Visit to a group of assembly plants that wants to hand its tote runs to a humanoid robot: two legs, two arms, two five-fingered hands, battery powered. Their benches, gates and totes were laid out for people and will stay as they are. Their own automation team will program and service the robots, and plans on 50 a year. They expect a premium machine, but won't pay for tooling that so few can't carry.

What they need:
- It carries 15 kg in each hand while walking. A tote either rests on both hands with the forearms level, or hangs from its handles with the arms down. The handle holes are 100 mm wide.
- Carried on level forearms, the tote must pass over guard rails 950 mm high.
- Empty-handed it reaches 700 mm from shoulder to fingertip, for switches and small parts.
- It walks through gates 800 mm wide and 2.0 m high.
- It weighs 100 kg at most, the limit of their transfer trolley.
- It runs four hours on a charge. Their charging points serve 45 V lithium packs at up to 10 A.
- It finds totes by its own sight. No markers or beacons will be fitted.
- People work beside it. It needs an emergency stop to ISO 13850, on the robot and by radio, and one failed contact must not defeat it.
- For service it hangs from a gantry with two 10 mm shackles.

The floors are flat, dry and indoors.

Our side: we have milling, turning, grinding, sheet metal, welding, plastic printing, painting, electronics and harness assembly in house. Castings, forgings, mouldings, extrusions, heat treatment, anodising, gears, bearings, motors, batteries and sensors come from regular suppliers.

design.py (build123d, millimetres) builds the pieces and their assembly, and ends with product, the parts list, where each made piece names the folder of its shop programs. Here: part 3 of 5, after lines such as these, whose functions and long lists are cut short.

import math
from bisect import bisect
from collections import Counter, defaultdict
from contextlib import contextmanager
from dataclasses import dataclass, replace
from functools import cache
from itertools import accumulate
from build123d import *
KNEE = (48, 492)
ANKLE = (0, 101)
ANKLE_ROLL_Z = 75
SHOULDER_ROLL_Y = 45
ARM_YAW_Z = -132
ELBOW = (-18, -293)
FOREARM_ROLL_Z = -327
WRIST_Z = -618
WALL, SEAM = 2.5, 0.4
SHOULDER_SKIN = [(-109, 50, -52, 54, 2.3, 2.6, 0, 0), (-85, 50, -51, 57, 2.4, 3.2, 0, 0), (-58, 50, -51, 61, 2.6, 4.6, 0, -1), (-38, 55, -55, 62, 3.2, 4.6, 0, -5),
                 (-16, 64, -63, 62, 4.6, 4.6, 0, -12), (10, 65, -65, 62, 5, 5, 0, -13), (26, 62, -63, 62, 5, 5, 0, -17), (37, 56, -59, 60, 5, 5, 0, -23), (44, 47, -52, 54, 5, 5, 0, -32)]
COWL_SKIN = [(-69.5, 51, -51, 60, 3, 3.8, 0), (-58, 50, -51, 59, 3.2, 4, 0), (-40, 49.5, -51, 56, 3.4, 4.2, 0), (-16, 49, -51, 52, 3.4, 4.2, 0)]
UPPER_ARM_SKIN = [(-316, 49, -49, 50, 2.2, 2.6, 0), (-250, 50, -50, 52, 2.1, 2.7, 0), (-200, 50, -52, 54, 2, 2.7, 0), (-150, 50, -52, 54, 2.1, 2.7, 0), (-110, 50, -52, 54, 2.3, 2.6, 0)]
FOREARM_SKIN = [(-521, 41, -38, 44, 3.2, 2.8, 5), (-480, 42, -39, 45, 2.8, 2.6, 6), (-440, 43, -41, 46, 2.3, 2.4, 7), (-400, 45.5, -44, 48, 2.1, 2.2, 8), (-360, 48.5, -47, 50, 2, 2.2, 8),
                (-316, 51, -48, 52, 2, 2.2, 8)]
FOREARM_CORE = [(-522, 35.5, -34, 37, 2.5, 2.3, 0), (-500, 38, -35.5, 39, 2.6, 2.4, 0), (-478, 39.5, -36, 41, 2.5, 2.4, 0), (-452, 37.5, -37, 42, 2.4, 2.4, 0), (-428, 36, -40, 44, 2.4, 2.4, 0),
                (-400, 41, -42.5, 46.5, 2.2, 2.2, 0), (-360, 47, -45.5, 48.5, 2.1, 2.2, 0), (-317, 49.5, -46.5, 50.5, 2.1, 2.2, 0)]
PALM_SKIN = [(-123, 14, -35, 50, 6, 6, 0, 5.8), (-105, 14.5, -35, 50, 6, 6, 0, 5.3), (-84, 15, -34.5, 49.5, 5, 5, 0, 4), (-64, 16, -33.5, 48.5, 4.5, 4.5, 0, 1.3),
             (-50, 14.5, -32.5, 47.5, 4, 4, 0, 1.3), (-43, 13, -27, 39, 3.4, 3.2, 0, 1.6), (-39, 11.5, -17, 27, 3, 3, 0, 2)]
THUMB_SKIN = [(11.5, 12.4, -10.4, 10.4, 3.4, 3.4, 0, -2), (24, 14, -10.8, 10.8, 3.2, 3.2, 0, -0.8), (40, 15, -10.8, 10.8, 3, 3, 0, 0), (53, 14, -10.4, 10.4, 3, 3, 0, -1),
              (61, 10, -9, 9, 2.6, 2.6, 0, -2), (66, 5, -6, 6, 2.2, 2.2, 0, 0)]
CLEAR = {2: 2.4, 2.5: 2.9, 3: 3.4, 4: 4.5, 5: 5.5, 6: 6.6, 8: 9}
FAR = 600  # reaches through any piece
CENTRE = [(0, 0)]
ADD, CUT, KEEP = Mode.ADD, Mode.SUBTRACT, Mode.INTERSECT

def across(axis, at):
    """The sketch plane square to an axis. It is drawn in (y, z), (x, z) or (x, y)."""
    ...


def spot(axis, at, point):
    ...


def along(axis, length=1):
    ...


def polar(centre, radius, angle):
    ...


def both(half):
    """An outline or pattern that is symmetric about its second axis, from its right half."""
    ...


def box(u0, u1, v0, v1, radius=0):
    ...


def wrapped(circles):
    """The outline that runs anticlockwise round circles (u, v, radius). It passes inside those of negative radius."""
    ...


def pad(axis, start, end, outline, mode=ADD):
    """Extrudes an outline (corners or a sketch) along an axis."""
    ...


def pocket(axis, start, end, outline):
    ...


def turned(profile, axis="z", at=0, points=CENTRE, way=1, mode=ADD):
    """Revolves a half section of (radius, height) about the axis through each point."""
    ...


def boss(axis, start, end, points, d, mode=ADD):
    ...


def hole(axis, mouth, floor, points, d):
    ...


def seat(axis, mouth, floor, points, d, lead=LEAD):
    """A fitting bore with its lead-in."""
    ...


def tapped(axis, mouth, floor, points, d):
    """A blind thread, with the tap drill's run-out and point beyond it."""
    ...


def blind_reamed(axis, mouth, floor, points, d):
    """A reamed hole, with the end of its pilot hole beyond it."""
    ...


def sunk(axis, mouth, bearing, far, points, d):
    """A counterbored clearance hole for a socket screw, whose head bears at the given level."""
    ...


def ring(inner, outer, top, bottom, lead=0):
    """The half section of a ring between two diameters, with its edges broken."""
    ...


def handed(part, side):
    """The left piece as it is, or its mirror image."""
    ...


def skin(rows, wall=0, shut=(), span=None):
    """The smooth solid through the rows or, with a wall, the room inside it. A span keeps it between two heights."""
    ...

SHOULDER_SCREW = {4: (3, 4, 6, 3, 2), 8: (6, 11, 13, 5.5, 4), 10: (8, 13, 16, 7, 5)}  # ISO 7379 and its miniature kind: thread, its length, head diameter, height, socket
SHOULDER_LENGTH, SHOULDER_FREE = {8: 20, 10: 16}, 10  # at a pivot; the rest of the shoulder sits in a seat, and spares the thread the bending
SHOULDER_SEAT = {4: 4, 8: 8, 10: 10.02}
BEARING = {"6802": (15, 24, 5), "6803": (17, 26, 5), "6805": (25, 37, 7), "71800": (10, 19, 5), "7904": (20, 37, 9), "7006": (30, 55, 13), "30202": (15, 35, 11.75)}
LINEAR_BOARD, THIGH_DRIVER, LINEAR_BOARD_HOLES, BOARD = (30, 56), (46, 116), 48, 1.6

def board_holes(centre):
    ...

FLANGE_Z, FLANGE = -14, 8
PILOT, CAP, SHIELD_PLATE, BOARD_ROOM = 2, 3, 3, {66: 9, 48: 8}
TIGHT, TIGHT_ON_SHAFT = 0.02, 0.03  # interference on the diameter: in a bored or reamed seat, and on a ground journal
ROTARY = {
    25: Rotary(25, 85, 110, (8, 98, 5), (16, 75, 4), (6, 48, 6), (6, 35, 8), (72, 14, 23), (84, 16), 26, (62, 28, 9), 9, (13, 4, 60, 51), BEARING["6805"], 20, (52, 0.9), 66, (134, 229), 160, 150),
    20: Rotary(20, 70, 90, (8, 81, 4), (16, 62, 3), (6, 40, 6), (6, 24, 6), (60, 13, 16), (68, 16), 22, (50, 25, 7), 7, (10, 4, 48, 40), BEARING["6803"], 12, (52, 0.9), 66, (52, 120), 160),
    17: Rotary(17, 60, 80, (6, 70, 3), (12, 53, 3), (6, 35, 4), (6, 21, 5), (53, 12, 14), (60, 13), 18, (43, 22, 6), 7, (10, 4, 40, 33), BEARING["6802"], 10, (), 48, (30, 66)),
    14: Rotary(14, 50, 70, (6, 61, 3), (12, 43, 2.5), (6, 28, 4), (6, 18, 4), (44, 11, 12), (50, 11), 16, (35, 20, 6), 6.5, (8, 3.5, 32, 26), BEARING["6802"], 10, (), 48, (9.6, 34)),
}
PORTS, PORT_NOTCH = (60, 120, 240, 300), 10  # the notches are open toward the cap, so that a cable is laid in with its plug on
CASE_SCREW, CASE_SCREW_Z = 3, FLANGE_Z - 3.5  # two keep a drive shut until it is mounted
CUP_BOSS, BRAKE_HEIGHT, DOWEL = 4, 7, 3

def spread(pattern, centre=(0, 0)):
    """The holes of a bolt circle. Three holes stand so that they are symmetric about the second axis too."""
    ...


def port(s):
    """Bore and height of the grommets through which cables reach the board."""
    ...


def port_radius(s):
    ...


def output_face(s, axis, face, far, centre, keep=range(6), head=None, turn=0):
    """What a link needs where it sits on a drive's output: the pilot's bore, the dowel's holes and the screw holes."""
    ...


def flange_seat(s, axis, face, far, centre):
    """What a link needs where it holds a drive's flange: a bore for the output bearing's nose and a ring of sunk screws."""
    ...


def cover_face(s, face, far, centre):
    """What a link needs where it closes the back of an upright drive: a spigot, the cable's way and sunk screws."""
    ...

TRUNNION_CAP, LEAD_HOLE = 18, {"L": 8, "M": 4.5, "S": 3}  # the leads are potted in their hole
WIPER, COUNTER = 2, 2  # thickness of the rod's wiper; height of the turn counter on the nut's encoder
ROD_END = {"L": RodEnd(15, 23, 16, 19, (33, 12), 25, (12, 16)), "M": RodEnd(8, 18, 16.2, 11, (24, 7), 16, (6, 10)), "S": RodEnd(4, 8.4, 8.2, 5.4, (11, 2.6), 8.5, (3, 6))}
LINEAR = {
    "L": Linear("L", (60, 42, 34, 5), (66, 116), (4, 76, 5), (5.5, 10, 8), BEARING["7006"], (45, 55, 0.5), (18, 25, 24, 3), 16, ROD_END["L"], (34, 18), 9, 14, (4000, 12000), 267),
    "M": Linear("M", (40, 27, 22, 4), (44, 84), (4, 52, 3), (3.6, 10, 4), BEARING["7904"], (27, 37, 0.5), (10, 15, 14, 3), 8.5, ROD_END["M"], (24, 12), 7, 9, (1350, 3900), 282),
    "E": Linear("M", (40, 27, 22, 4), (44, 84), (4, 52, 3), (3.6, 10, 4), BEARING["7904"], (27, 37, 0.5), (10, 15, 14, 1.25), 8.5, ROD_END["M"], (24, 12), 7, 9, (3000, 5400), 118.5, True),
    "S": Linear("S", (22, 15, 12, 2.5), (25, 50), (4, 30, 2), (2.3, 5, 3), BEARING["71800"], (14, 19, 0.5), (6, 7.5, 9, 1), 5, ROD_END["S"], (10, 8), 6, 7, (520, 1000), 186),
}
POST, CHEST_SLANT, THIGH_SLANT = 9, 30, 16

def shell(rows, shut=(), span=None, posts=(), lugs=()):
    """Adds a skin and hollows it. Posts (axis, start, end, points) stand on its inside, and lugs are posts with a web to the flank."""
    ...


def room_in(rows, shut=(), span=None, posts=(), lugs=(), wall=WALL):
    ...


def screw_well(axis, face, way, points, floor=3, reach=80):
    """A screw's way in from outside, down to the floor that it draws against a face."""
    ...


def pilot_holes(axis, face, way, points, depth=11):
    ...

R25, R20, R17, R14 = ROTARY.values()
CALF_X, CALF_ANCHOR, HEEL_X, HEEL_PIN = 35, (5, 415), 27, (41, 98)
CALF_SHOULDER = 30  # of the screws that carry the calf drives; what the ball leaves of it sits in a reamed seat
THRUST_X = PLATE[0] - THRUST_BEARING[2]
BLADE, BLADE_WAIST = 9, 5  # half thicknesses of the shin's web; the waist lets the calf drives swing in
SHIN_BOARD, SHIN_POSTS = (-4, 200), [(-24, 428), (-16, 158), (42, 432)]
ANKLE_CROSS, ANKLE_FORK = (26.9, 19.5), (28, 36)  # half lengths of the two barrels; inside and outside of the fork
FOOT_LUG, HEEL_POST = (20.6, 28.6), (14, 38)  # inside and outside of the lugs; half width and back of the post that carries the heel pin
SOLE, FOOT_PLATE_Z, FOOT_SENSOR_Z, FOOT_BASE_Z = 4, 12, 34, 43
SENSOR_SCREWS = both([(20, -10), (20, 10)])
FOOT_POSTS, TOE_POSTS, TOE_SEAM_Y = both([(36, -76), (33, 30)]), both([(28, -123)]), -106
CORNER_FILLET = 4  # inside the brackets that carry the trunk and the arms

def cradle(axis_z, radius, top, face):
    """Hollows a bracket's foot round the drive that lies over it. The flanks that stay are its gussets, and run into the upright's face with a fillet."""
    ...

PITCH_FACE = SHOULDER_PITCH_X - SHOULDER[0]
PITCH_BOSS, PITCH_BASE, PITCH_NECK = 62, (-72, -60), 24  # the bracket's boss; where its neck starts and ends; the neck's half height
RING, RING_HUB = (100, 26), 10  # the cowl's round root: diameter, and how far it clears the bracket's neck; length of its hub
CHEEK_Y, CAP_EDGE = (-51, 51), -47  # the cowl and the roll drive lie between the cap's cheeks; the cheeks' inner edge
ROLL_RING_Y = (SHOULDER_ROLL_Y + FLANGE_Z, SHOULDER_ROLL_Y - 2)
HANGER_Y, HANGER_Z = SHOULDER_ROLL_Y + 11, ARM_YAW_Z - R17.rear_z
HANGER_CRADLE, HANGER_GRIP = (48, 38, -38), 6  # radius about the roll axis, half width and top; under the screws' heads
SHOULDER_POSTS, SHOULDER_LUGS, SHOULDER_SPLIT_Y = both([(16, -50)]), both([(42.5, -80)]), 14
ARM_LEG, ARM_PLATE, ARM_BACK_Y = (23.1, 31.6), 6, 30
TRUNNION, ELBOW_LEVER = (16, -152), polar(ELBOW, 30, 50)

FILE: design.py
INSERT_HEM, INSERT_LIP = -313, (18, -34)  # its lower edge; half width and end of the lip that is glued to the fork
ELBOW_DOWEL, ELBOW_PIVOT, ELBOW_PIN = 8, 60, 40  # diameter of the two hardened pins that are pressed through both cheeks, and their lengths
ELBOW_TURN, ELBOW_SCREWS = 90, (0, 2, 3, 5)  # the output is turned so that a driver reaches four of its six screws between the cheeks
BOX_SCREWS, BOX_Y, BOX_Z = both([(27.3, -170), (27.3, -222)]), (55, 97), (-233, -136)
BOX_STEP = (29, 78, -254, -120)  # the lower block at both ends: half width, back, bottom, top
BOX_BOARD, BOX_BOARD_Y = (0, -196), 83

FOREARM_FLANGE_Z = FOREARM_ROLL_Z + R14.rear_z - CAP
FOREARM_FLANGE, FOREARM_BLADE = (29, 19, 9), (-19, -9, 10)  # half sizes and thickness; faces and half width
FOREARM_SCREWS = (0, 2, 3, 5)
FOREARM_BOARDS = [(0, -440), (0, -499)]
FOREARM_POSTS, FOREARM_LUGS = both([(14, FOREARM_FLANGE_Z - 5)]), [(43, -362), (33, -506)]
FOREARM_ARCH = [(-60, -516), (-27, -516, 7), (-28, -456, 90), (-15, -412, 12), (10, -409, 10), (17, -470, 120), (16, -518, 6), (60, -518), (60, -540), (-60, -540)]
CUFF_TAB_Y, CUFF_SCREWS = 21, [(-13, -536), (-13, -545)]
WRIST_ANCHOR, WRIST_PIN = (7.5, 13.5, -416), (15, 16, WRIST_Z - 1)
WRIST_OFFSET, WRIST_CROSS, WRIST_PRONG = 6, 5.5, (5.6, 10)
PRONG_X = (-13, 1.2)  # back and front of the forearm's prongs: they bear the roll's torque, and stand back from the rod ends
WRIST_DOWEL, WRIST_BORE = 4, 4.03  # hardened pins, on which the bronze cross runs
HAND_BASE = (38, -14, -21)  # diameter, top and bottom below the wrist


def make_shoulder_bracket():
    start, end = PITCH_BASE
    (front, back), half, blend = ROLL_RING_Y, PITCH_NECK, 8.5
    with BuildPart() as bracket:
        boss("x", PITCH_FACE, start, CENTRE, PITCH_BOSS)
        pad("x", start, end, wrapped([(0, 0, PITCH_BOSS / 2), (23, -half - blend, -blend), (back, -half, 0), (back, half, 0), (23, half + blend, -blend)]))
        pad("y", front, back, wrapped([(end, -half, 0), (-44, -half - blend, -blend), (0, 0, 46), (-44, half + blend, -blend), (end, half, 0)]))
        pad("z", -half, half, [(start, front - blend), (end, front - blend), (end, front, CORNER_FILLET), (end + blend, front), (start, back)])
        turned(ring(RING[0] - 2 * WALL - 0.6, RING[0] + 20, RING[1] + 0.5, 0), "x", start - RING_HUB, mode=CUT)  # the neck's corners clear the cowl
        output_face(R25, "x", PITCH_FACE, end, (0, 0))
        flange_seat(R20, "y", front, back, (0, 0))
    return bracket.part


def make_shoulder_cowl(side):
    """It carries the collar's square end on to the cap, and turns with the shoulder's pitch."""
    bore, r, root, start = PITCH_BOSS / 2 + 0.05, RING[0] / 2, PITCH_BASE[0] - RING_HUB, COWL_SKIN[0][0]
    lying = Location(across("x", 0))
    with BuildPart() as room:
        add(skin(COWL_SKIN, WALL, ("bottom",)).moved(lying))
    with BuildPart() as cowl:
        add(skin(COWL_SKIN).moved(lying))
        turned([(0, 0), (r, 0, 1), (r, start - root + 1), (0, start - root + 1)], "x", root)
        add(room.part, mode=CUT)
        turned([(0, 0), (bore, 0), (bore, RING_HUB), (bore + 3, RING_HUB), (bore + 3, WALL), (r - WALL, WALL), (r - WALL, start - root + 4), (0, start - root + 4)], "x", root, mode=CUT)
        pocket("y", -FAR, FAR, [(-56, -70), (20, -70), (20, 70), (-24, 70), (-24, 52), (CAP_EDGE, 34, 20), (CAP_EDGE, -10, 60)])  # the cap swings past this edge
    return handed(cowl.part, side)


def make_arm_hanger():
    radius, half, top = HANGER_CRADLE
    with BuildPart() as hanger:
        pad("y", -radius, HANGER_Y, wrapped([(half + 1, HANGER_Z, 0), (half - 9, -26, 10), (0, 0, R20.disc[0] / 2), (9 - half, -26, 10), (-half - 1, HANGER_Z, 0)]))
        pad("z", HANGER_Z, radius, wrapped([(0, 0, half), (half - 10, HANGER_Y - 10, 10), (10 - half, HANGER_Y - 10, 10)]), KEEP)
        cradle(0, radius, top, SHOULDER_ROLL_Y)
        cover_face(R17, HANGER_Z, top, (0, 0))
        hole("z", top, HANGER_Z + 4, [spread(R17.cover)[1]], 9)  # wider beside the upright, for a long drill
        output_face(R20, "y", SHOULDER_ROLL_Y, HANGER_Y, (0, 0), head=SHOULDER_ROLL_Y + HANGER_GRIP)
        tapped("y", HANGER_Y, HANGER_Y - 9, SHOULDER_POSTS, 3)
    return hanger.part


@cache
def shoulder():
    front, back = CHEEK_Y
    with BuildPart() as cover:
        shell(SHOULDER_SKIN, ("top",), posts=[("y", HANGER_Y, 70, SHOULDER_POSTS)], lugs=[("y", SHOULDER_SPLIT_Y - 15, SHOULDER_SPLIT_Y + 16, SHOULDER_LUGS)])
        pocket("y", -FAR, FAR, [(-100, 60), (-30, 60), (-30, 44.5), (CAP_EDGE, 42, 12), (CAP_EDGE, -30, 20), (-60, -62), (-100, -62)])
        pocket("y", front, back, [(-41, 60), (-41, -62, 8), (-90, -70), (-90, 60)])
        pocket("x", -FAR, FAR, box(front, back, 4, 80, 3))  # the roll drive shows between the cheeks
    return cover.part


@cache
def shoulder_part(front):
    with BuildPart() as cover:
        add(shoulder())
        pad("x", -FAR, FAR, [(-80, -120), (SHOULDER_SPLIT_Y, -120), (SHOULDER_SPLIT_Y, -60, 30), (36, -30, 30), (36, 70), (-80, 70)], KEEP if front else CUT)
        if front:
            pilot_holes("y", SHOULDER_SPLIT_Y, -1, SHOULDER_LUGS)
        else:
            screw_well("y", SHOULDER_SPLIT_Y, 1, SHOULDER_LUGS)
            screw_well("y", HANGER_Y, 1, SHOULDER_POSTS, 2)
    return cover.part


def make_shoulder_cap(side):
    return handed(shoulder_part(True), side)


def make_shoulder_back(side):
    return handed(shoulder_part(False), side)


def make_upper_arm_frame():
    inner, outer = ARM_LEG
    under = ARM_YAW_Z - ARM_PLATE
    with BuildPart() as frame:
        pad("x", -outer, outer, wrapped([(-23, ARM_YAW_Z, 0), (-23, under - 6, 0), (-14, -165, -9.5), (-14, -262, -9.5), (*ELBOW, 12), (ARM_BACK_Y - 20, -245, 20), (ARM_BACK_Y, ARM_YAW_Z, 0)]))
        pocket("y", -FAR, FAR, box(-inner, inner, -340, under, 3.2))
        pocket("x", -outer, outer, box(4, 18, -240, -172, 6))
        output_face(R17, "z", ARM_YAW_Z, under, (0, 0))
        hole("x", -outer, outer, [TRUNNION, ELBOW], 10)
        tapped("y", ARM_BACK_Y, ARM_BACK_Y - 8, BOX_SCREWS, 3)
    return frame.part


@cache
def upper_arm():
    with BuildPart() as cover:
        add(skin(UPPER_ARM_SKIN))
        pad("y", 30, BOX_Y[0], box(-28, 28, BOX_STEP[2] + 2, BOX_STEP[3] - 2, 6))
        boss("y", 30, BOX_Y[0], BOX_SCREWS, POST)
        add(room_in(UPPER_ARM_SKIN, posts=[("y", ARM_BACK_Y, 70, BOX_SCREWS)]), mode=CUT)
        pocket("x", -FAR, FAR, [(-70, -201), (-41, -210, 10), (-29, -264, 120), (-16, -296, 22), (70, -294), (70, -320), (-70, -320)])
        hole("y", ARM_BACK_Y - 1, 70, BOX_SCREWS, CLEAR[3])
        for z in (-166, -242):
            pocket("y", 40, 70, box(-12, 12, z, z + 16, 5))  # cable ways
    return cover.part


def make_upper_arm_shell(side):
    """The half toward +x ("A"), which comes off to reach the elbow's drive, or toward -x ("B"), which carries the gaiter."""
    way = 1 if side == "A" else -1
    with BuildPart() as half:
        add(upper_arm())
        pocket("x", way * SEAM / 2, -way * FAR, box(-80, 80, -330, -100))
    return half.part


@cache
def insert_skin():
    return skin(UPPER_ARM_SKIN, WALL)


@cache
def insert_room():
    """All that the elbow insert leaves free of its skin."""
    with BuildPart() as room:
        add(skin(UPPER_ARM_SKIN, WALL + 2))
        pad("x", -60, 60, [(-70, -196), (-30, -196), (1, -240), (1, INSERT_HEM), (-70, INSERT_HEM), (-70, -330), (70, -330), (70, -100), (-70, -100)])
        pocket("y", -60, INSERT_LIP[1], box(-INSERT_LIP[0], INSERT_LIP[0], INSERT_HEM, INSERT_HEM + 3))
    return room.part


def make_elbow_insert():
    with BuildPart() as insert:
        add(insert_skin())
        add(insert_room(), mode=CUT)
    return insert.part


def make_driver_box():
    (front, back), (bottom, top), (half, step, low, high) = BOX_Y, BOX_Z, BOX_STEP
    with BuildPart() as case:
        pad("y", front, back, box(-32, 32, bottom, top, 3))
        pad("y", front, step, both([(half, high, 3), (half, top + 6, 8.5), (32, top), (32, bottom), (half, bottom - 6, 8.5), (half, low, 3)]))
        pocket("y", front, back - 3, box(-22, 22, bottom + 3, top - 3, 5.5))
        pocket("y", front, step - 3, box(-22, 22, low + 4, high - 4, 5.5))
        boss("y", back - 3, BOX_BOARD_Y, board_holes(BOX_BOARD), 7)
        pad("y", back - 3, BOX_BOARD_Y, both([(9, bottom + 1), (9, bottom + 3), (3.5, bottom + 3, 5.2), (3.5, board_holes(BOX_BOARD)[1][1])]))
        tapped("y", BOX_BOARD_Y, BOX_BOARD_Y + 6, board_holes(BOX_BOARD), 3)
        sunk("y", back, front + 3, front, BOX_SCREWS, 3)
    return case.part


def make_elbow_fork():
    gap, half, top, nose = ROD_END["M"].width / 2 + 0.15, ARM_LEG[0] - 1.1, FOREARM_ROLL_Z + 8, INSERT_LIP[1]
    with BuildPart() as fork:
        pad("z", FOREARM_ROLL_Z, top, box(-half, half, nose, 20))
        for side in (1, -1):
            pad("x", side * gap, side * half, wrapped([(nose, top, 0), (2, top, 0), (2, top + 5.5, -5.5), (*ELBOW_LEVER, 8), (*ELBOW, 10), (nose, INSERT_HEM + 4, 0)]))
        pocket("z", top, ELBOW[1] + 40, box(-gap - 3.5, gap + 3.5, nose - 10, -7, 6.2))
        output_face(R14, "z", FOREARM_ROLL_Z, top, (0, 0), ELBOW_SCREWS, turn=ELBOW_TURN)
        for side in (1, -1):
            seat("x", side * half, 0, [ELBOW, ELBOW_LEVER], ELBOW_DOWEL - TIGHT, 0.3)
    return fork.part


def make_forearm_frame():
    half, depth, thick = FOREARM_FLANGE
    back, front, width = FOREARM_BLADE
    top, under, (x, y, z) = FOREARM_FLANGE_Z, FOREARM_FLANGE_Z - thick, WRIST_ANCHOR
    lug = y - ROD_END["S"].width / 2
    with BuildPart() as frame:
        pad("y", -depth, depth, box(-half, half, under, top))
        pad("y", -width, width, wrapped([(back, under, 0), (back + 10, -552, 10), (PRONG_X[0] + 8, WRIST_Z + 12, 8), (0, WRIST_Z, 4.5), (PRONG_X[1] + 3.5, WRIST_Z + 7, -3.5),
                                         (PRONG_X[1] - 10, -584, 10), (front + 10, -548, -10), (front, under, 0)]))
        pad("y", -lug, lug, wrapped([(x - 4.5, under, 0), (x, z, 4.5), (x + 4.5, under, 0)]))
        pad("y", -lug, lug, box(front, x - 4.5, under - 4, under))
        pocket("y", -lug, lug, box(front, x - 4.5, under - 12, under, 3.2))
        pad("x", back, front, box(-CUFF_TAB_Y, CUFF_TAB_Y, -550, -531))
        pocket("x", -FAR, FAR, box(-WRIST_PRONG[0], WRIST_PRONG[0], WRIST_Z - 20, WRIST_Z + 20, 3.2))
        boss("x", back, back - 3, [p for c in FOREARM_BOARDS for p in board_holes(c)], 7)
        hole("x", back - 3, front, [p for c in FOREARM_BOARDS for p in board_holes(c)], 3)
        hole("z", top, under, [spread(R14.cover)[k] for k in FOREARM_SCREWS], CLEAR[3])
        hole("y", -lug, lug, [(x, z)], SHOULDER_SEAT[ROD_END["S"].bore])
        hole("y", -width, width, [(0, WRIST_Z)], WRIST_DOWEL - TIGHT)
        for side in (1, -1):
            tapped("y", side * depth, side * (depth - 8), FOREARM_POSTS, 3)
            tapped("y", side * CUFF_TAB_Y, side * (CUFF_TAB_Y - 8), CUFF_SCREWS, 3)
    return frame.part


@cache
def forearm():
    """A front and a rear panel run down over the core, which shows in an arch on each flank and swells there round the wrist's drives."""
    with BuildPart() as panels:
        add(skin(FOREARM_SKIN))
        pocket("x", -FAR, FAR, FOREARM_ARCH)
    with BuildPart() as cover:
        add(skin(FOREARM_CORE))
        add(panels.part)
        add(room_in(FOREARM_CORE, posts=[("y", FOREARM_FLANGE[1], 70, FOREARM_POSTS), ("x", -14, 30, FOREARM_LUGS)], wall=2), mode=CUT)
        pocket("z", FOREARM_CORE[-1][0] - 0.5, -300, box(-FAR, FAR, -FAR, FAR))
        screw_well("y", FOREARM_FLANGE[1], 1, FOREARM_POSTS)
    return cover.part


def make_forearm_shell(side):
    """The half toward +x ("A"), which takes the screws' heads, or toward -x ("B")."""
    way = 1 if side == "A" else -1
    with BuildPart() as half:
        add(forearm())
        pocket("x", 0, -way * FAR, box(-80, 80, -560, -300))
        pocket("x", 0, way * SEAM / 2, box(-80, 0, -560, -300))
        if side == "A":
            screw_well("x", 0, 1, FOREARM_LUGS)
        else:
            pilot_holes("x", 0, -1, FOREARM_LUGS)
    return half.part


@cache
def cuff():
    rim = WRIST_Z - 2
    with BuildPart() as room:
        turned([(0, -522), (35, -522), (31.5, -560, 200), (30.8, -590, 200), (31.7, rim), (0, rim)])
        hole("y", CUFF_TAB_Y, 50, CUFF_SCREWS, POST + 1)
    with BuildPart() as cover:
        turned([(0, -523), (37.5, -523), (33.6, -560, 200), (32.6, -590, 200), (33, rim), (0, rim)])
        add(room.part, mode=CUT)
        screw_well("y", CUFF_TAB_Y, 1, CUFF_SCREWS)
        hole("y", -32.5, -40, [(0, rim + 5)], 6)
        hole("y", -25, -40, [(0, rim + 5)], 2.5)
    return cover.part


def make_wrist_cuff(side):
    return handed(cuff(), side)


# ================================================================ wrists and hands
# Pieces are drawn about the wrist's centre, for the left hand, whose palm faces -x.
PALM_Y, PALM_SEAM_X, PALM_HEM = 7.5, 10, -117  # the palm's middle; the seam round its back; its lower edge on the inside
PALM_PAD, PALM_PAD_X = box(-34, 34, -114, -86, 6), (-7.5, -10.5)
HAND_NECK, HAND_FLOOR = (36, -39), (26, -32)  # of the collar: diameter and lower end of its neck; diameter and floor of the recess in it
FRAME_X, FRAME_RIB, FRAME_SCREWS = (-1, 9), 3, [(4, PALM_Y - 11), (4, PALM_Y)]
KNUCKLE, FINGER_PITCH, FINGER_SLOT = (3.5, -126), 19.5, 8.4
FINGER_WIDTH, FINGER_WAIST = FINGER_PITCH - FRAME_RIB - 0.5, 14  # at the knuckle and at the middle joint
FINGERS = {"index": "medium", "middle": "long", "ring": "medium", "little": "little"}  # and their tips
FINGER_Y = [(k - 1.5) * FINGER_PITCH for k in range(4)]  # from the palm's middle
PROXIMAL, DISTAL = {"long": 39, "short": 23}, {"long": 46.5, "medium": 43.5, "little": 38, "short": 25}
FINGER_LEVER = {"long": polar((0, 0), 10, 50), "short": polar((0, 0), 7.5, 47)}  # about the knuckle
LINK_ROOT, LINK_TIP = (-5.2, 3.4), (3.6, 5)  # about the knuckle and the middle joint
THUMB_KNUCKLE, THUMB_LEAN, THUMB_SLOPE = (-50, -93), 22, 49  # from the hub's axis; degrees from hanging straight, of the thumb and of its base
FINGER_ANCHOR, THUMB_ANCHOR = (0.5, 74), polar(FINGER_LEVER["short"], 52.5, 90 + THUMB_SLOPE - THUMB_LEAN)
FINGER_DRIVE, FINGER_STROKE, FINGER_CASE = {"long": 66, "short": 52}, {"long": 14, "short": 11}, {"long": 12, "short": 9.5}  # between the pins when shut; stroke; diameter
FINGER_NOSE, FINGER_TAIL = 15, 6  # from the case to the rod's pin, and to its own
# A finger's lever is 10 when it is curled by 45 degrees, and 8.1 at 80. The payload, hooked on the metal roots 25 to 39 from the knuckles, asks 0.9 to 1.4 N m of each finger, or 175 N at most of its drive.
# The knuckle's pin then bears 200 N between two ribs of the frame, and is bent to 130 MPa.
FINGER_FORCE = {"long": (120, 240, 300), "short": (55, 150, 150)}  # rated, peak, and what the self-locking screw holds without current
FINGER_TORQUE = {"long": (1.15, 2.3), "short": (0.4, 1)}
FINGER_PIN, FINGER_PLAY, PALM_WIDTH = 2, 0.25, 4 * FINGER_PITCH + FRAME_RIB
MAIN_PIN = {"long": 3, "short": FINGER_PIN}  # at the knuckle and at the drive's anchor
PIN_GRIP = 0.05  # of a pin's shank in its hole; the knurl on its end bites deeper
PIN_HOLE = FINGER_PIN - PIN_GRIP
THUMB_HUB, THUMB_HUB_Z, THUMB_DRUM, THUMB_TURN, THUMB_PIN = (-15, -25), (-73, -53), 22, 22, 3
SWING_ARM, SWING_ANCHOR, SWING_Z = (8.5, -20), (-6.5, 32.2), -63  # the lever's length and angle
SWING_LEVER, SWING_WAY = polar(THUMB_HUB, *SWING_ARM), (10, 4, 0)  # the drive is laid in from the palm's hollow
HAND_SCREWS, HAND_SCREW_X, HAND_SPOT_FACE = both([(5, sum(HAND_BASE[1:]) / 2)]), 20.5, 6.2  # two from each side, and where their heads bear
GROOVE = (0.8, 0.5)  # width and depth of the seams on fingers and thumb
CONVERTER = (-6, -1.2, 12, -53.5, -39.5)  # faces, half width, bottom, top


def make_wrist_cross():
    half = WRIST_CROSS
    with BuildPart() as cross:
        pad("y", -half, half, wrapped([(half, -WRIST_OFFSET - 5, 0), (0, 0, half), (-half, -WRIST_OFFSET - 5, 0)]))
        pad("x", -half, half, wrapped([(0, -WRIST_OFFSET, 5), (half, 0, 0), (half, 6, 0), (-half, 6, 0), (-half, 0, 0)]), KEEP)
        hole("y", -half, half, CENTRE, WRIST_BORE)
        hole("x", -half, half, [(0, -WRIST_OFFSET)], WRIST_BORE)
    return cross.part


def make_wrist_fork():
    diameter, top, bottom = HAND_BASE
    (inner, outer), land = WRIST_PRONG, diameter / 2 - 1.6
    x, z, lug = WRIST_PIN[0], WRIST_PIN[2] - WRIST_Z, WRIST_PIN[1] - ROD_END["S"].width / 2
    with BuildPart() as fork:
        boss("z", bottom, top, CENTRE, diameter)
        pad("x", -inner, -outer, wrapped([(4.5, top, 0), (0, -WRIST_OFFSET, 4.5), (-4.5, top, 0)]))
        pad("y", -lug, lug, wrapped([(inner, top, 0), (15, top, 0), (18.2, top + 3.3, -3.2), (x, z, 3.7), (inner + 2, -4, 2)]))
        blind_reamed("x", -outer, inner + 5, [(0, -WRIST_OFFSET)], WRIST_DOWEL - TIGHT)
        hole("y", -lug, lug, [(x, z)], SHOULDER_SEAT[ROD_END["S"].bore])
        hole("z", top, bottom, [(0, 12), (0, -12)], 6)
        for way in (1, -1):
            hole("x", way * diameter / 2, way * land, HAND_SCREWS, 4.5)
            tapped("x", way * land, way * (HAND_SCREW_X - 11), HAND_SCREWS, 3)
    return fork.part


def make_wrist_collar():
    """It has the frame's screw holes for both hands. The cable passes through one that is free."""
    (diameter, top, bottom), (neck, end), (recess, floor) = HAND_BASE, HAND_NECK, HAND_FLOOR
    bore = diameter / 2 + 0.05
    with BuildPart() as collar:
        turned([(25, -6), (27, -6), (27, -8), (26, -15.5), (22.8, -17), (20.8, bottom - 1), (neck / 2, floor + 6), (neck / 2, end), (0, end), (0, floor), (recess / 2, floor), (recess / 2, bottom),
                (bore, bottom), (bore, top), (25, -9)])
        hole("z", floor, end, both(FRAME_SCREWS), CLEAR[4])
        for way in (1, -1):
            hole("x", way * 30, way * HAND_SCREW_X, HAND_SCREWS, HAND_SPOT_FACE)
            hole("x", way * HAND_SCREW_X, way * recess / 2, HAND_SCREWS, CLEAR[3])
    return collar.part


def thumb_plane():
    """Where the thumb's knuckle lies, seen from its hub."""
    return Pos(THUMB_KNUCKLE[0], 0, THUMB_KNUCKLE[1]) * Rot(0, THUMB_LEAN, 0) * Rot(0, 0, 180)


def on_knuckle(point):
    return KNUCKLE[0] + point[0], KNUCKLE[1] + point[1]


def frame_outline(play=0):
    """Seen from the back of the hand."""
    half, top = PALM_WIDTH / 2 + play, HAND_NECK[1] + play
    return both([(half, -140), (half, -106, 10), (half - 2.5, -98, 10), (half - 2.5, play - 49, 5), (15, top)])


def rib_outline(play=0):
    (inner, outer), top = FRAME_X, HAND_NECK[1] + play
    return wrapped([(*KNUCKLE, 4.5 + play), (outer + play, -112, 0), (outer + play, top, 0), (inner - play, top, 0), (inner - 8.5, -108, play - 8.5), (*on_knuckle(LINK_ROOT), 3.2 + play)])


def make_palm_frame():
    """A comb, in which each finger and its drive are pinned between two ribs. It leads the load from the knuckles to the wrist."""
    half, eye, (x, z), top = (FINGER_PITCH - FRAME_RIB) / 2, FINGER_CASE["long"] / 2 - 1.3, on_knuckle(FINGER_ANCHOR), HAND_NECK[1]
    with BuildPart() as frame:
        pad("x", -10, 10, frame_outline())
        pad("y", -FAR, FAR, rib_outline(), KEEP)
        for y in FINGER_Y:
            way, flank = math.copysign(1, y), half - 1.9 * (abs(y) > FINGER_PITCH)
            corners = [(-half, -140), (-half, z - 7, 3.2), (-eye, z - 3), (-eye, z + 5, 3.2), (eye, z + 5, 3.2), (eye, z - 3), (flank, z - 6, 3.2), *([(flank, -98, 8), (half, -106, 8)] * (flank < half)), (half, -140)]
            pocket("x", -10, 10, [(y + way * c[0], *c[1:]) for c in corners])
        hole("y", -FAR, FAR, [KNUCKLE, (x, z)], MAIN_PIN["long"] + 0.1)
        hole("y", -FAR, FAR, [on_knuckle(LINK_ROOT)], FINGER_PIN + 0.1)
        hole("z", top, z, [(FRAME_SCREWS[0][0], way * (PALM_Y - FRAME_SCREWS[0][1])) for way in (1, -1)], 4)
        tapped("z", top, top - 8, [(FRAME_SCREWS[1][0], 0)], 4)
    return frame.part


def groove(start, end):
    return wrapped([(*start, GROOVE[0] / 2), (*end, GROOVE[0] / 2)])


def seam_round(rows, axis, at):
    """The sliver that a seam takes from a skin, square to an axis."""
    with BuildPart() as sliver:
        pad(axis, at - GROOVE[0] / 2, at + GROOVE[0] / 2, box(-FAR, FAR, -FAR, FAR))
        add(skin(rows, GROOVE[1]), mode=CUT)
    return sliver.part


@cache
def palm():
    """A sleeve over the frame. The thumb's drum turns in a socket at its corner."""
    (low, high), (inner, outer, half, bottom, _), hem = THUMB_HUB_Z, CONVERTER, PALM_SKIN[0][0]
    slot, reach, swing = FINGER_CASE["long"] / 2 + 0.4, FINGER_Y[-1], FINGER_CASE["short"] / 2 + 0.5
    (x, z), (u, v), middle = on_knuckle(FINGER_ANCHOR), SWING_ANCHOR, Pos(0, PALM_Y, 0)
    with BuildPart() as room:
        pad("x", -20, 20, frame_outline(0.15))
        pad("y", -FAR, FAR, rib_outline(0.15), KEEP)
        pad("x", x, FRAME_X[1] + 0.15, frame_outline(0.15))
        pad("x", FRAME_X[0] - 0.15, FRAME_X[1] + 0.15, box(-17.5, 17.5, z, 0))  # the mouth under the collar has blunt lips
        pad("y", -reach - slot, reach + slot, wrapped([(x, z - 4, slot), (x - slot, hem - 1, 0), (KNUCKLE[0] + 13.5, hem - 1, 0), (*on_knuckle((5.5, 24)), slot + 1.2)]))
        boss("y", -reach - FINGER_WIDTH / 2 - 0.3, reach + FINGER_WIDTH / 2 + 0.3, [KNUCKLE], 27)  # for the fingers' levers
        pad("x", inner - 0.1, x, box(-half - 0.1, half + 0.1, bottom, 0))
        pad("x", inner + 1, x, box(-reach - 3, reach + 3, SWING_Z, bottom + 1))  # cable way
        pad("x", PALM_PAD_X[0], -30, PALM_PAD)
    with BuildPart() as hand:
        add(skin(PALM_SKIN))
        add(seam_round(PALM_SKIN, "x", PALM_SEAM_X), mode=CUT)
        for level in (low - 5, high):
            pad("z", level, level + 5, wrapped([(*THUMB_HUB, 5.5), (-6, THUMB_HUB[1] - 4, 0), (-6, THUMB_HUB[1] + 9, 0)]))
        add(room.part.moved(middle), mode=CUT)
        pocket("y", -FAR, FAR, [(-20, hem - 1), (KNUCKLE[0] + 3, hem - 1), (KNUCKLE[0] - 4, PALM_HEM, 4), (-20, PALM_HEM)])
        turned([(0, 0), (4, 0), (3.6, 6), (0, 18)], "z", hem - 1, [(KNUCKLE[0] + 19, PALM_Y + k * FINGER_PITCH) for k in (-1, 0, 1)], mode=CUT)  # valleys between the knuckles
        hole("z", low, high, [THUMB_HUB], THUMB_DRUM + 0.8)
        pocket("z", SWING_Z - swing, SWING_Z + swing, wrapped([(u + SWING_WAY[0], v + SWING_WAY[1], swing), (u, v, swing), (u - 0.8, -6, swing), (*SWING_LEVER, 3), (2, SWING_LEVER[1] + SWING_WAY[1], 3)]))
        hole("y", -FAR, FAR, [(x, z)], MAIN_PIN["long"] + 0.1)
        hole("z", low - 6, high + 6, [THUMB_HUB], THUMB_PIN - PIN_GRIP)
        hole("z", -30, SWING_Z - 11, [SWING_ANCHOR], PIN_HOLE)
        hole("z", -30, SWING_Z, [SWING_LEVER], 2.4)  # the lever's pin is driven through it
        hole("x", -20, inner + 2, [(-9, high - 1.5)], 4)  # cable way
    return hand.part


def make_palm(side):
    return handed(palm(), side)


def make_palm_pad():
    with BuildPart() as rubber:
        pad("x", *PALM_PAD_X, PALM_PAD)
    return rubber.part


def make_hand_converter():
    inner, outer, half, bottom, top = CONVERTER
    with BuildPart() as converter:
        pad("x", inner, outer, box(-half, half, bottom, top, 1))
    return converter.part


def make_finger_root(length):
    """A channel that is open toward the palm and forked at both ends. The link lies in it."""
    reach, half, lever, pin, slot = PROXIMAL[length], FINGER_WIDTH / 2, FINGER_LEVER[length], MAIN_PIN[length], FINGER_SLOT / 2
    back = math.hypot(*lever) + 1
    with BuildPart() as root:
        pad("y", -half, half, wrapped([(0, 0, pin / 2 + 2.2), (-6, -4.8, -3.1), (-5, -12, 2.8), (0, -reach, 6), (back - 3, -1, 3), (*lever, pin / 2 + 1.6)]))
        pad("x", -FAR, FAR, both([(half, 12), (half, 8 - reach / 2, 20), (FINGER_WAIST / 2, 8 - reach, 20), (FINGER_WAIST / 2, -10 - reach)]), KEEP)
        pocket("x", -FAR, 5.4, box(-slot, slot, -10 - reach, 12))
        for start, end in ((20, -3), (-20 - reach, 10 - reach)):
            pocket("x", -FAR, FAR, box(-slot, slot, start, end, 3.2))
        hole("y", -half, half, CENTRE, pin + 0.1)
        hole("y", -half, half, [lever, (0, -reach)], PIN_HOLE)
    return root.part


def make_finger_tip(kind):
    """It narrows to a waist, and its pad curls toward the palm."""
    reach, tongue, half = DISTAL[kind], FINGER_SLOT / 2 - 0.25, FINGER_WAIST / 2
    rows = [(-reach, 1.8, -2.4, 2.4, 2, 2, 0, -4.4), (1.5 - reach, 3.5, -4.2, 4.2, 2.2, 2.2, 0, -4.2), (6 - reach, 4.9, -5.6, 5.6, 2.4, 2.4, 0, -3.4), (13 - reach, 4.9, -5.7, 5.7, 2.6, 2.6, 0, -1.4),
            (20 - reach, 4.4, -5.4, 5.4, 2.8, 2.8, 0, 0.8), (-12, 5.5, -6.4, 6.4, 3, 3, 0, 0.3), (-6.5, 6, -half, half, 3.5, 3.5, 0, 0)]
    if kind == "short":
        rows = [(-reach, 2.2, -3.4, 3.4, 2, 2, 0, -4.6), (1.5 - reach, 4.2, -5.6, 5.6, 2.2, 2.2, 0, -4.2), (6 - reach, 5.6, -7.2, 7.2, 2.5, 2.5, 0, -3), (-13, 5.6, -7.4, 7.4, 3, 3, 0, -0.8), (-6.5, 6.2, -7.4, 7.4, 3.5, 3.5, 0, 0)]
    with BuildPart() as tip:
        add(skin(rows))
        add(seam_round(rows, "z", rows[-3][0] if kind != "short" else rows[-2][0]), mode=CUT)
        pocket("y", -10, 10, [(-10, -14), (0, -5.8), (-10, -5.8)])
        pad("y", -tongue, tongue, wrapped([(0, 0, 3.6), (1, -9, 3.5), (*LINK_TIP, 2.4)]))
        pocket("y", -1, 1, [(-6, 10), (-6, 2), (2, 2), (2, -6.3), (12, -6.3), (12, 10)])
        hole("y", -10, 10, CENTRE, FINGER_PIN + FINGER_PLAY)
        hole("y", -10, 10, [LINK_TIP], PIN_HOLE)
    return tip.part


def link_ends(length):
    return LINK_ROOT, (LINK_TIP[0], LINK_TIP[1] - PROXIMAL[length])


def make_finger_link(length):
    with BuildPart() as link:
        pad("y", -0.75, 0.75, wrapped([(*p, 2) for p in link_ends(length)]))
        hole("y", -1, 1, link_ends(length), FINGER_PIN + 0.2)
    return link.part


def make_finger_drive_case(length):
    nose, half, pin = FINGER_NOSE - FINGER_DRIVE[length], FINGER_CASE[length] / 2 - 1.5, MAIN_PIN[length]
    with BuildPart() as case:
        boss("y", -half, half, CENTRE, pin + 3.5)
        boss("z", 0, -FINGER_TAIL, CENTRE, pin + 3)
        boss("z", -FINGER_TAIL, nose, CENTRE, FINGER_CASE[length])
        hole("z", nose, nose + FINGER_STROKE[length] + 4.5, CENTRE, 3.1)
        hole("y", -half, half, CENTRE, pin + 0.1)
    return case.part


def make_finger_drive_rod(length):
    with BuildPart() as rod:
        boss("y", -4, 4, CENTRE, 4.4)
        boss("z", 0, FINGER_NOSE + FINGER_STROKE[length] + 4, CENTRE, 3)
        hole("y", -4, 4, CENTRE, FINGER_PIN + 0.1)
    return rod.part


def palm_pin(d):
    with BuildPart() as pin:
        boss("z", 0, PALM_WIDTH, CENTRE, d)
    return pin.part


def make_knuckle_pin():
    return palm_pin(MAIN_PIN["long"])


def make_link_pin():
    return palm_pin(FINGER_PIN)


@cache
def thumb_base():
    """The ball of the thumb, which holds its drive and grows out of a drum. It is drawn about the hub's axis, in the thumb's own plane."""
    (low, high), (arm, angle), cheek = THUMB_HUB_Z, SWING_ARM, FINGER_WIDTH / 2 + 0.3
    sloping = Pos(THUMB_KNUCKLE[0], 0, THUMB_KNUCKLE[1]) * Rot(0, THUMB_SLOPE, 0)
    at, on = (lambda p, frame=frame: tuple((frame * Pos(p[0], 0, p[1])).position)[::2] for frame in (thumb_plane(), sloping))
    lever = polar((0, 0), arm, angle - THUMB_TURN)
    with BuildPart() as base:
        add(skin(THUMB_SKIN).moved(sloping))
        for level, end in ((high - 0.3, 0), (low + 0.3, -FAR)):
            pocket("z", level, end, box(-7, 30, -20, 20))
        pocket("x", 0, 30, box(-20, 20, low, high))
        boss("z", low + 0.3, high - 0.3, CENTRE, THUMB_DRUM)
        for side in (1, -1):
            pad("y", side * cheek, side * 11.3, wrapped([(*at((0, 0)), 6), (*on((5, 14)), 3), (*on((-7, 14)), 3)]))
        pocket("y", -5.2, 5.2, wrapped([(*on((-7, 53)), 5.2), (*on((-6.2, 5)), 6)]))
        pocket("z", SWING_Z - 4.2, SWING_Z + 4.2, wrapped([(*lever, 2.8), *((*polar(lever, 14, angle - THUMB_TURN + turn), 2) for turn in (-10, 60, 127))]))
        hole("y", -20, 20, [at((0, 0)), at(LINK_ROOT), at(THUMB_ANCHOR)], PIN_HOLE)
        hole("z", low, high, CENTRE, THUMB_PIN + FINGER_PLAY)
        hole("z", low, high, [lever], PIN_HOLE)
        hole("y", 0, 20, [on((-7, 50))], 4)  # cable way
    return base.part


def make_thumb_base(side):
    return handed(thumb_base(), side)


# ================================================================ placing pieces
UP, DOWN, OUT, IN, BACK, FRONT = (0, 0, 1), (0, 0, -1), (1, 0, 0), (-1, 0, 0), (0, 1, 0), (0, -1, 0)
SCREW_LENGTHS = (4, 5, 6, 8, 10, 12, 14, 16, 20, 25, 30, 35, 40, 45, 50)
TAPPING_LENGTHS = (9.5, 13, 16, 19, 22, 25, 32)
# Pieces that serve on both sides once they are turned over.
TURNED_OVER = {"Shoulder bracket": Rot(0, 180, 0),
               **{name: Rot(0, 0, 180) for name in ("Forearm frame", "Wrist fork", "Palm frame", "Hand converter", "Palm pad", *(f"Finger tip {kind}" for kind in DISTAL),
                                                    *(f"Finger {part} {length}" for part in ("root", "link") for length in PROXIMAL))}}
NESTED = {"Chest shell": CHEST_SLANT, "Thigh front shell left": THIGH_SLANT, "Thigh front shell right": THIGH_SLANT}
places, bodies = defaultdict(list), defaultdict(list)

order, joins, joints, loops, couples, drives, tools, slings, bends, cables, driver_boards, screw_drives = ([] for _ in range(12))
benches = [order]


@contextmanager
def aside(name):
    """What is put in here is built on the bench, as a group."""
    benches.append([])
    yield "@" + name
    order.append({"group": name, "steps": benches.pop()})


@dataclass(frozen=True)
class Site:
    """A frame on a body. A mirrored one lays the left side's plan out on the right."""
    body: str
    frame: Location = Location()
    mirrored: bool = False

    def __mul__(self, local):
        return Site(self.body, self.frame * local, self.mirrored)

    def on(self, body):
        return Site(body, self.frame, self.mirrored)

    def at(self, z):
        return self * Pos(0, 0, z)

    def facing(self, axis, way, level, point=(0, 0)):
        """The site at a point of a sketch, with its z along the axis and its y along the sketch's second coordinate."""
        normal = along(axis, way)
        return self * Location(Plane(spot(axis, level, point), along("y" if axis == "z" else "z").cross(normal), normal))

    def point(self, local=(0, 0, 0)):
        x, y, z = (self.frame * Pos(*local)).position
        return [-x if self.mirrored else x, y, z]

    def way(self, local):
        return [round(b - a, 9) for a, b in zip(self.point(), self.point(local))]

    def axis(self, local):
        return [-v if self.mirrored else v for v in self.way(local)]

    @property
    def location(self):
        return Location(Plane(self.point(), self.way(IN if self.mirrored else OUT), self.way(UP)))

    def place(self, name):
        turn = Rot(-NESTED[name], 0, 0) if name in NESTED else TURNED_OVER.get(name) if self.mirrored else None
        places[name].append(self.location * turn if turn else self.location)
        bodies[self.body].append(f"{name}-{len(places[name])}")
        return bodies[self.body][-1]

    def bring(self, copies, *moves):
        """A step of the assembly. The moves lead from the place outward."""
        step = {"put": copies if isinstance(copies, list) else [copies]}
        if len(moves) == 1:
            step.update({"from": self.way(Vector(moves[0]).normalized()), "travel": round(Vector(moves[0]).length, 3)})
        elif moves:
            step["path"] = [self.way(move) for move in moves]
        benches[-1].append(step)

    def put(self, name, *moves):
        copy = self.place(name)
        self.bring(copy, *moves)
        return copy

    def fit(self, name, axis, way, level, points, travel, *before):
        """Like pieces that go in side by side, from the side that they face. Further moves lead round what stands opposite."""
        copies = [self.facing(axis, way, level, p).place(name) for p in points]
        self.bring(copies, along(axis, way * travel), *before)
        return copies

    def screws(self, d, axis, way, head, reach, points, *before, kind="Screw"):
        """Socket screws whose heads bear at a level: the longest in stock that stay within reach."""
        length = max(n for n in SCREW_LENGTHS if n <= reach + 1e-6)
        return self.fit(f"{kind} M{d}x{length}", axis, way, head, points, length + 2, *before)

    def tapping_screws(self, axis, way, head, reach, points, *before):
        length = max(n for n in TAPPING_LENGTHS if n <= reach)
        return self.fit(f"Tapping screw {length}", axis, way, head, points, length + 2, *before)

    def joint(self, name, moves, axis, span=None, at=(0, 0, 0), kind="hinge"):
        joints.append({"name": name, "type": kind, "on": self.body, "moves": moves, "at": self.point(at), "axis": self.way(axis) if kind == "slide" else self.axis(axis),
                       **({"range": span} if span else {})})


def by(way, length):
    return tuple(length * v for v in way)


def join(a, b, how):
    joins.append([a, b, how])


def drive(joint, motor, torque, speed, brake=False):
    # A screw's torque and speed are given at mid-range. Toward the ends its lever shortens: to 17 at hip and knee, 27 at the ankle, 12 at the elbow, 9 at the wrist
    drives.append({"joint": joint, "by": list(motor), "rated": torque[0], "peak": torque[1], "speed": speed, "brake": brake})


def bearing(site, size, shaft_body, move):
    """Both rings go in together. They hang below the site, which is that of the outer ring."""
    number, site = next(n for n, b in BEARING.items() if b == size), site.at(-size[2])
    rings = [site.on(shaft_body).place(f"Inner ring {number}"), site.place(f"Outer ring {number}")]
    site.bring(rings, move)
    return rings


def placed(name, piece):
    return [place * piece for place in places[name]]


# ================================================================ building the drives
def rotary_drive(site, s, name, output, span, sense=1, capped=True, turn=0, hung=False):
    """Builds a drive on the bench. The site is its output face on the housing's body. A hung drive is carried by its output."""
    n, out, rotor = s.size, site.on(output) * Rot(0, 0, turn), site.on(f"{name} rotor")
    core = s.hub_z - ROTARY[n].hub_z  # behind a wider output bearing, the size's own housing, gear and motor lie so much deeper
    with aside(f"{name} shaft") as spindle:
        shaft = rotor.put(f"Rotor shaft {s.name}")
        magnets = rotor.at(core).put(f"Rotor {n}", by(UP, 50))
        join(magnets, shaft, "glue")
        fixed, free = (bearing(site.at(z), s.bearing, rotor.body, by(way, 40)) for z, way in ((s.wall_z + s.bearing[2], UP), (s.rear_bearing_z, DOWN)))
        join(fixed[0], shaft, "press")
        join(free[0], shaft, "press")
    with aside(f"{name} gear") as gear:
        inner = out.place(f"Output inner ring {s.name}")
        site.bring([inner, site.place(f"Output outer ring {s.name}")])
        cup = out.at(core).put(f"Flexspline {n}", by(DOWN, 20))
        out.screws(s.hub[2], "z", -1, s.hub_z - CUP_BOSS, CUP_BOSS + s.disc[1] - 2.5, s.hub_screws)
        tube = out.put(f"Wire tube {n}", by(DOWN, 50))
        join(tube, inner, "glue")
        join(out.at(s.mesh_z).put(f"Shaft seal {s.tube}", by(DOWN, 70)), tube, "press")
    with aside(f"{name} shield") as sprung:
        shield = site.put(f"End shield {s.name}")
        site.at(s.spring_z).put(f"Wave spring {s.bearing[1]}", by(UP, 20))
    with aside(f"{name} drive") as unit:
        housing = site.at(core).put(f"Drive housing {n}")
        windings = site.at(core).put(f"Stator {n}", by(DOWN, 40))
        join(windings, housing, "glue")
        site.bring(spindle, by(DOWN, 60))
        join(fixed[1], housing, "glue")
        site.bring(sprung, by(DOWN, 40))
        for angle in PORTS:
            join((site * Rot(0, 0, angle) * Pos(port_radius(s), 0, s.board_z)).put(f"Grommet {port(s)[0]}", by(DOWN, 12)), shield, "glue")
        if s.brake:
            disc = rotor.place(f"Brake disc {n}")
            site.bring([site.place(f"Brake magnet {n}"), disc], by(DOWN, 30))
            join(disc, shaft, "press")
            site.screws(s.brake_screws[2], "z", -1, s.floor_z - 4, 8, spread(s.brake_screws))
        join(rotor.put(f"Motor encoder ring {n}", by(DOWN, 20)), shaft, "glue")
        site.at(core).put(f"Circular spline {n}", by(UP, 40))
        site.screws(s.ties[2], "z", 1, s.mesh_z, s.mesh_z - s.wall_z, spread(s.ties))
        cam = rotor.at(core).put(f"Wave generator {n}", by(UP, 40))
        join(cam, shaft, "press")
        site.bring(gear, by(UP, 100))
        site.screws(CASE_SCREW, "z", 1, CASE_SCREW_Z, CASE_SCREW_Z - s.back_z + FLANGE, s.case_screws)
        if hung:
            flange_screws(site, s)
        board = site.at(s.board_z) * Rot(0, 180, 0)
        board.put(f"Driver board {s.board}", by(UP, 20))
        driver_boards.append((board, s))
        site.screws(s.board_screws[2], "z", -1, s.board_z - BOARD, 8, spread(s.board_screws))
        join(out.put(f"Output encoder ring {n}", by(DOWN, 20)), tube, "press")
        join(out.put(f"Tube liner {n}", by(DOWN, 105)), tube, "glue")
        if capped:
            site.put(f"Drive cap {n}", by(DOWN, 20))
            cover_screws(site, s, CAP, range(6) if capped is True else capped)
    (out if hung else site).joint(name, site.body if hung else output, by(UP, sense), span)
    site.joint(rotor.body, rotor.body, by(UP, -sense if hung else sense))
    couples.append({"follows": rotor.body, "drive": name, "ratio": -s.ratio, "between": [cam, cup], "unit": True})
    drive(name, (windings, magnets), s.torque, s.speed, bool(s.brake))
    return unit


def cover_screws(site, s, grip, keep=range(6)):
    head = s.rear_z - grip
    site.screws(s.cover[2], "z", -1, head, s.housing_z + FLANGE - head, [spread(s.cover)[k] for k in keep])


def flange_screws(site, s, grip=0):
    """They pass through the output bearing's outer ring into the housing."""
    site.screws(s.mount[2], "z", 1, FLANGE_Z + grip, grip + s.race[1] + FLANGE, spread(s.mount))


def mount(site, s, unit, travel=60):
    """A drive goes into its seat from behind, and is screwed from the front."""
    site.bring(unit, by(DOWN, travel))
    flange_screws(site, s, 6)


def output_screws(site, s, grip, keep=range(6), *before, kind="Screw"):
    site.screws(s.output[2], "z", 1, grip, grip + s.disc[1] - 2, [spread(s.output)[k] for k in keep], *before, kind=kind)


def aimed(site, anchor, pin, axis):
    """The site at the anchor whose -z points at the pin, and whose x lies nearest to the axis."""
    z = (Vector(anchor) - Vector(pin)).normalized()
    return site * Location(Plane(Vector(anchor), along(axis) - z * z.dot(along(axis)), z))


def rod_end(name, eye, ball, s):
    """The jam nut is run onto the stud first. The stud points down from the eye's site."""
    with aside(name) as group:
        eye.bring([eye.place(f"Rod end eye {s.size}"), ball.place(f"Rod end ball {s.size}")])
        eye.at(-s.end.neck).put(f"Jam nut M{s.end.stud[0]}", by(DOWN, 25))
    return group


def linear_drive(site, key, name, anchor, pin, pin_body, axis="x", swivels=False):
    """Builds a drive on the bench, to reach from an anchor on the site's body to a pin on another. It gives the group and its motor."""
    s, length = LINEAR[key], (Vector(anchor) - Vector(pin)).length
    n, end, line = s.size, s.end, aimed(site, anchor, pin, axis)
    case, nut, rod = (line.on(f"{name} {part}") for part in ("case", "nut", "rod"))
    front, turn = case.at(s.bottom_z) * Rot(0, 180, 0), Rot(0, 0, 90 * (axis == "y"))
    with aside(f"{name} rear end") as rear_end:
        cap = case.at(s.top_z).put("Trunnion cap" if s.trunnions else f"Rear cap {n}")
        join(case.at(s.top_z + 3.5).put(f"Nut encoder {n}", by(DOWN, 25)), cap, "glue")
        if not s.trunnions:
            case.at(-end.neck).put(f"Load cell {n}", by(UP, 20))
            case.bring(rod_end(f"{name} rear eye", case, site * Pos(anchor) * turn, s), by(UP, 20))
    with aside(f"{name} front end") as front_end:
        cap = front.put(f"Front cap {n}")
        join(front.put(f"Shim {n}", by(DOWN, 20)), cap, "glue")  # picked for the measured stack, and bonded so that it stays in while the cap goes on
        join(front.put(f"Rod guide {n}", by(UP, 20)), cap, "glue")
        join(front.at(s.nose - WIPER).put(f"Rod wiper {n}", by(UP, 10)), cap, "glue")
    with aside(f"{name} screw") as spindle:
        pair = [nut.at(s.top_z).place(f"Roller nut {key}"), rod.at(end.neck - length).place(f"Roller screw {key}")]
        case.bring(pair)
        magnets = nut.at(s.stack_z).put(f"Screw rotor {n}", by(UP, s.housing[1]))
        join(magnets, pair[0], "glue")
    with aside(f"{name} drive") as unit:
        housing = case.at(s.top_z).put(f"Screw housing {n}")
        windings = case.at(s.stack_z).put(f"Screw stator {n}", by(UP, s.housing[1]))
        join(windings, housing, "glue")
        case.bring(spindle, by(DOWN, s.housing[1] + 10))
        for z, move in ((s.top_z, by(UP, 20)), (s.bottom_z + s.bearing[2], by(DOWN, length))):
            join(bearing(case.at(z), s.bearing, nut.body, move)[0], pair[0], "press")
        join(nut.at(s.top_z).put(f"Nut encoder ring {n}", by(UP, 10)), pair[0], "glue")
        case.bring(rear_end, by(UP, 20))
        grip = TRUNNION_CAP - 4 if s.trunnions else s.lug[2]
        case.screws(s.lugs[2], "z", 1, s.top_z + grip, grip + s.lug[1], spread(s.lugs))
        case.bring(front_end, by(DOWN, length))
        case.screws(s.lugs[2], "z", -1, s.bottom_z - s.lug[2], s.lug[2] + s.lug[1], spread(s.lugs))
        rod.bring(rod_end(f"{name} front eye", rod.at(-length) * Rot(0, 180, 0), site.on(pin_body) * Pos(pin) * turn, s), by(DOWN, 20))
    screw_drives.append((case, s))
    stroke = s.housing[1] - s.screw[2]
    # The guide keys the rod to the housing, so the screw's torque stays inside the drive. Its ends are a hinge or ball whose range the linkage never uses up
    line.joint(f"{name} anchor", case.body, OUT, [-25, 25], kind="ball" if swivels else "hinge")
    case.joint(f"{name} stroke", rod.body, DOWN, [round(s.shut - length, 2), round(s.shut + stroke - length, 2)], (0, 0, s.bottom_z), "slide")
    case.joint(nut.body, nut.body, UP, at=(0, 0, s.top_z))
    loops.append({"between": [rod.body, pin_body], "at": site.point(pin), "axis": line.way(OUT), **({"type": "ball"} if swivels else {})})
    couples.append({"follows": nut.body, "drive": f"{name} stroke", "ratio": 360 / s.screw[3], "between": pair, "unit": True})
    return unit, (windings, magnets)


def linear_board(site, axis, way, level, centre, name="Linear driver board", turn=0):
    """On the right side a board is turned round, so that its plugs face as they do on the left."""
    board = site.facing(axis, way, level, centre) * Rot(0, 0, turn + 180 * site.mirrored)
    board.put(name, by(UP, 10))
    board.screws(3, "z", 1, BOARD, 6, board_holes((0, 0)))


def pivot_bushes(site, d, axis, inner, points, frame):
    """Bushes are pressed into a fork from its inside."""
    for way in (1, -1):
        for bush in site.fit(f"Flanged bush {d}", axis, -way, way * inner, points, 12):
            join(bush, frame, "press")


def pivot_screws(site, d, axis, face, point):
    for way in (1, -1):
        site.fit(f"Shoulder screw {d}x{SHOULDER_LENGTH[d]}", axis, way, way * (face + SHOULDER_FREE), [point], SHOULDER_LENGTH[d] + 16)


def thrust_bearings(link, thigh, centre):
    """They are stuck onto the cheeks' bosses with grease before the thigh plates go on."""
    for way in (1, -1):
        site = link.facing("x", way, way * THRUST_X, centre)
        site.bring([site.place("Thrust washer"), site.on(thigh).place("Thrust cage")], by(UP, 12))


def through_pin(site, end, axis, way, half, point):
    """One shoulder screw carries a pair of rod ends on its plain shank. The shoulder stops just short of the far ball's face, so the nut clamps both balls to the lug."""
    face, thread = half + end.width / 2, SHOULDER_SCREW[end.bore][0]
    site.fit(f"Shoulder screw {end.bore}x{int(2 * face)}", axis, way, way * face, [point], 2 * face + 14)
    site.fit(f"Nut M{thread}", axis, -way, -way * face, [point], 14)


# ================================================================ building the robot
SIDES = {"left": 1, "right": -1}
PAYLOAD = 15  # kg in each hand


def build_foot(leg, side):
    foot, cross = leg.on(f"{side} foot"), leg.on(f"{side} ankle")
    with aside(f"{side} foot") as group:
        bracket = foot.put("Foot bracket")
        pivot_bushes(foot, 10, "y", FOOT_LUG[0], [(0, ANKLE_ROLL_Z)], bracket)
        foot.put("Foot sensor", by(DOWN, 20))
        foot.screws(5, "z", 1, FOOT_BASE_Z, 20, SENSOR_SCREWS)
        cross.put("Ankle cross", by(UP, 40))
        pivot_screws(cross, 10, "y", ANKLE_CROSS[1], (0, ANKLE_ROLL_Z))
        foot.put("Foot cover", by(DOWN, 110))
        plate = foot.put("Foot plate", by(DOWN, 20))
        foot.screws(5, "z", -1, SOLE + 5.2, 12, SENSOR_SCREWS)
        foot.put("Toe cap", by(UP, 80))
        foot.tapping_screws("z", -1, FOOT_PLATE_Z - 4, 13, FOOT_POSTS + TOE_POSTS)
        join(foot.put("Sole", by(DOWN, 20)), plate, "glue")
    return group


def build_shin(leg, side):
    shin, ankle = leg.on(f"{side} shin"), leg.on(f"{side} ankle")
    foot = build_foot(leg, side)
    calves = {way: linear_drive(shin, "M", f"{side} {'outer' if way == SIDES[side] else 'inner'} calf", (way * CALF_X, *CALF_ANCHOR), (way * HEEL_X, *HEEL_PIN), f"{side} foot", swivels=True)
              for way in (1, -1)}
    with aside(f"{side} shin") as group:
        frame = shin.put("Shin frame")
        pivot_bushes(shin, 10, "x", ANKLE_FORK[0], [ANKLE], frame)
        shin.bring(foot, by(DOWN, 60))
        pivot_screws(ankle, 10, "x", ANKLE_CROSS[0], ANKLE)
        for way, (unit, _) in calves.items():
            linear_board(shin, "x", way, way * (BLADE + 3), SHIN_BOARD, turn=180 * (side == "right"))
            shin.bring(unit, by(OUT, way * 60))
            shin.fit(f"Shoulder screw 8x{CALF_SHOULDER}", "x", way, way * (CALF_X + ROD_END["M"].width / 2), [CALF_ANCHOR], CALF_SHOULDER + 14)
        through_pin(leg.on(f"{side} foot"), ROD_END["M"], "x", SIDES[side], HEEL_X, HEEL_PIN)
        thrust_bearings(shin, f"{side} thigh", KNEE)
    shin.joint(f"{side} ankle pitch", ankle.body, OUT, [-40, 45], (0, *ANKLE))
    ankle.joint(f"{side} ankle roll", f"{side} foot", by(FRONT, SIDES[side]), [-20, 20], (0, 0, ANKLE_ROLL_Z))
    # Both calf drives work both axes, together for pitch and opposed for roll; each axis names one of them
    drive(f"{side} ankle pitch", calves[1][1], (90, 200), 300)
    drives[-1]["with"] = f"{side} ankle roll"
    drive(f"{side} ankle roll", calves[-1][1], (60, 100), 300)
    drives[-1]["with"] = f"{side} ankle pitch"
    return group
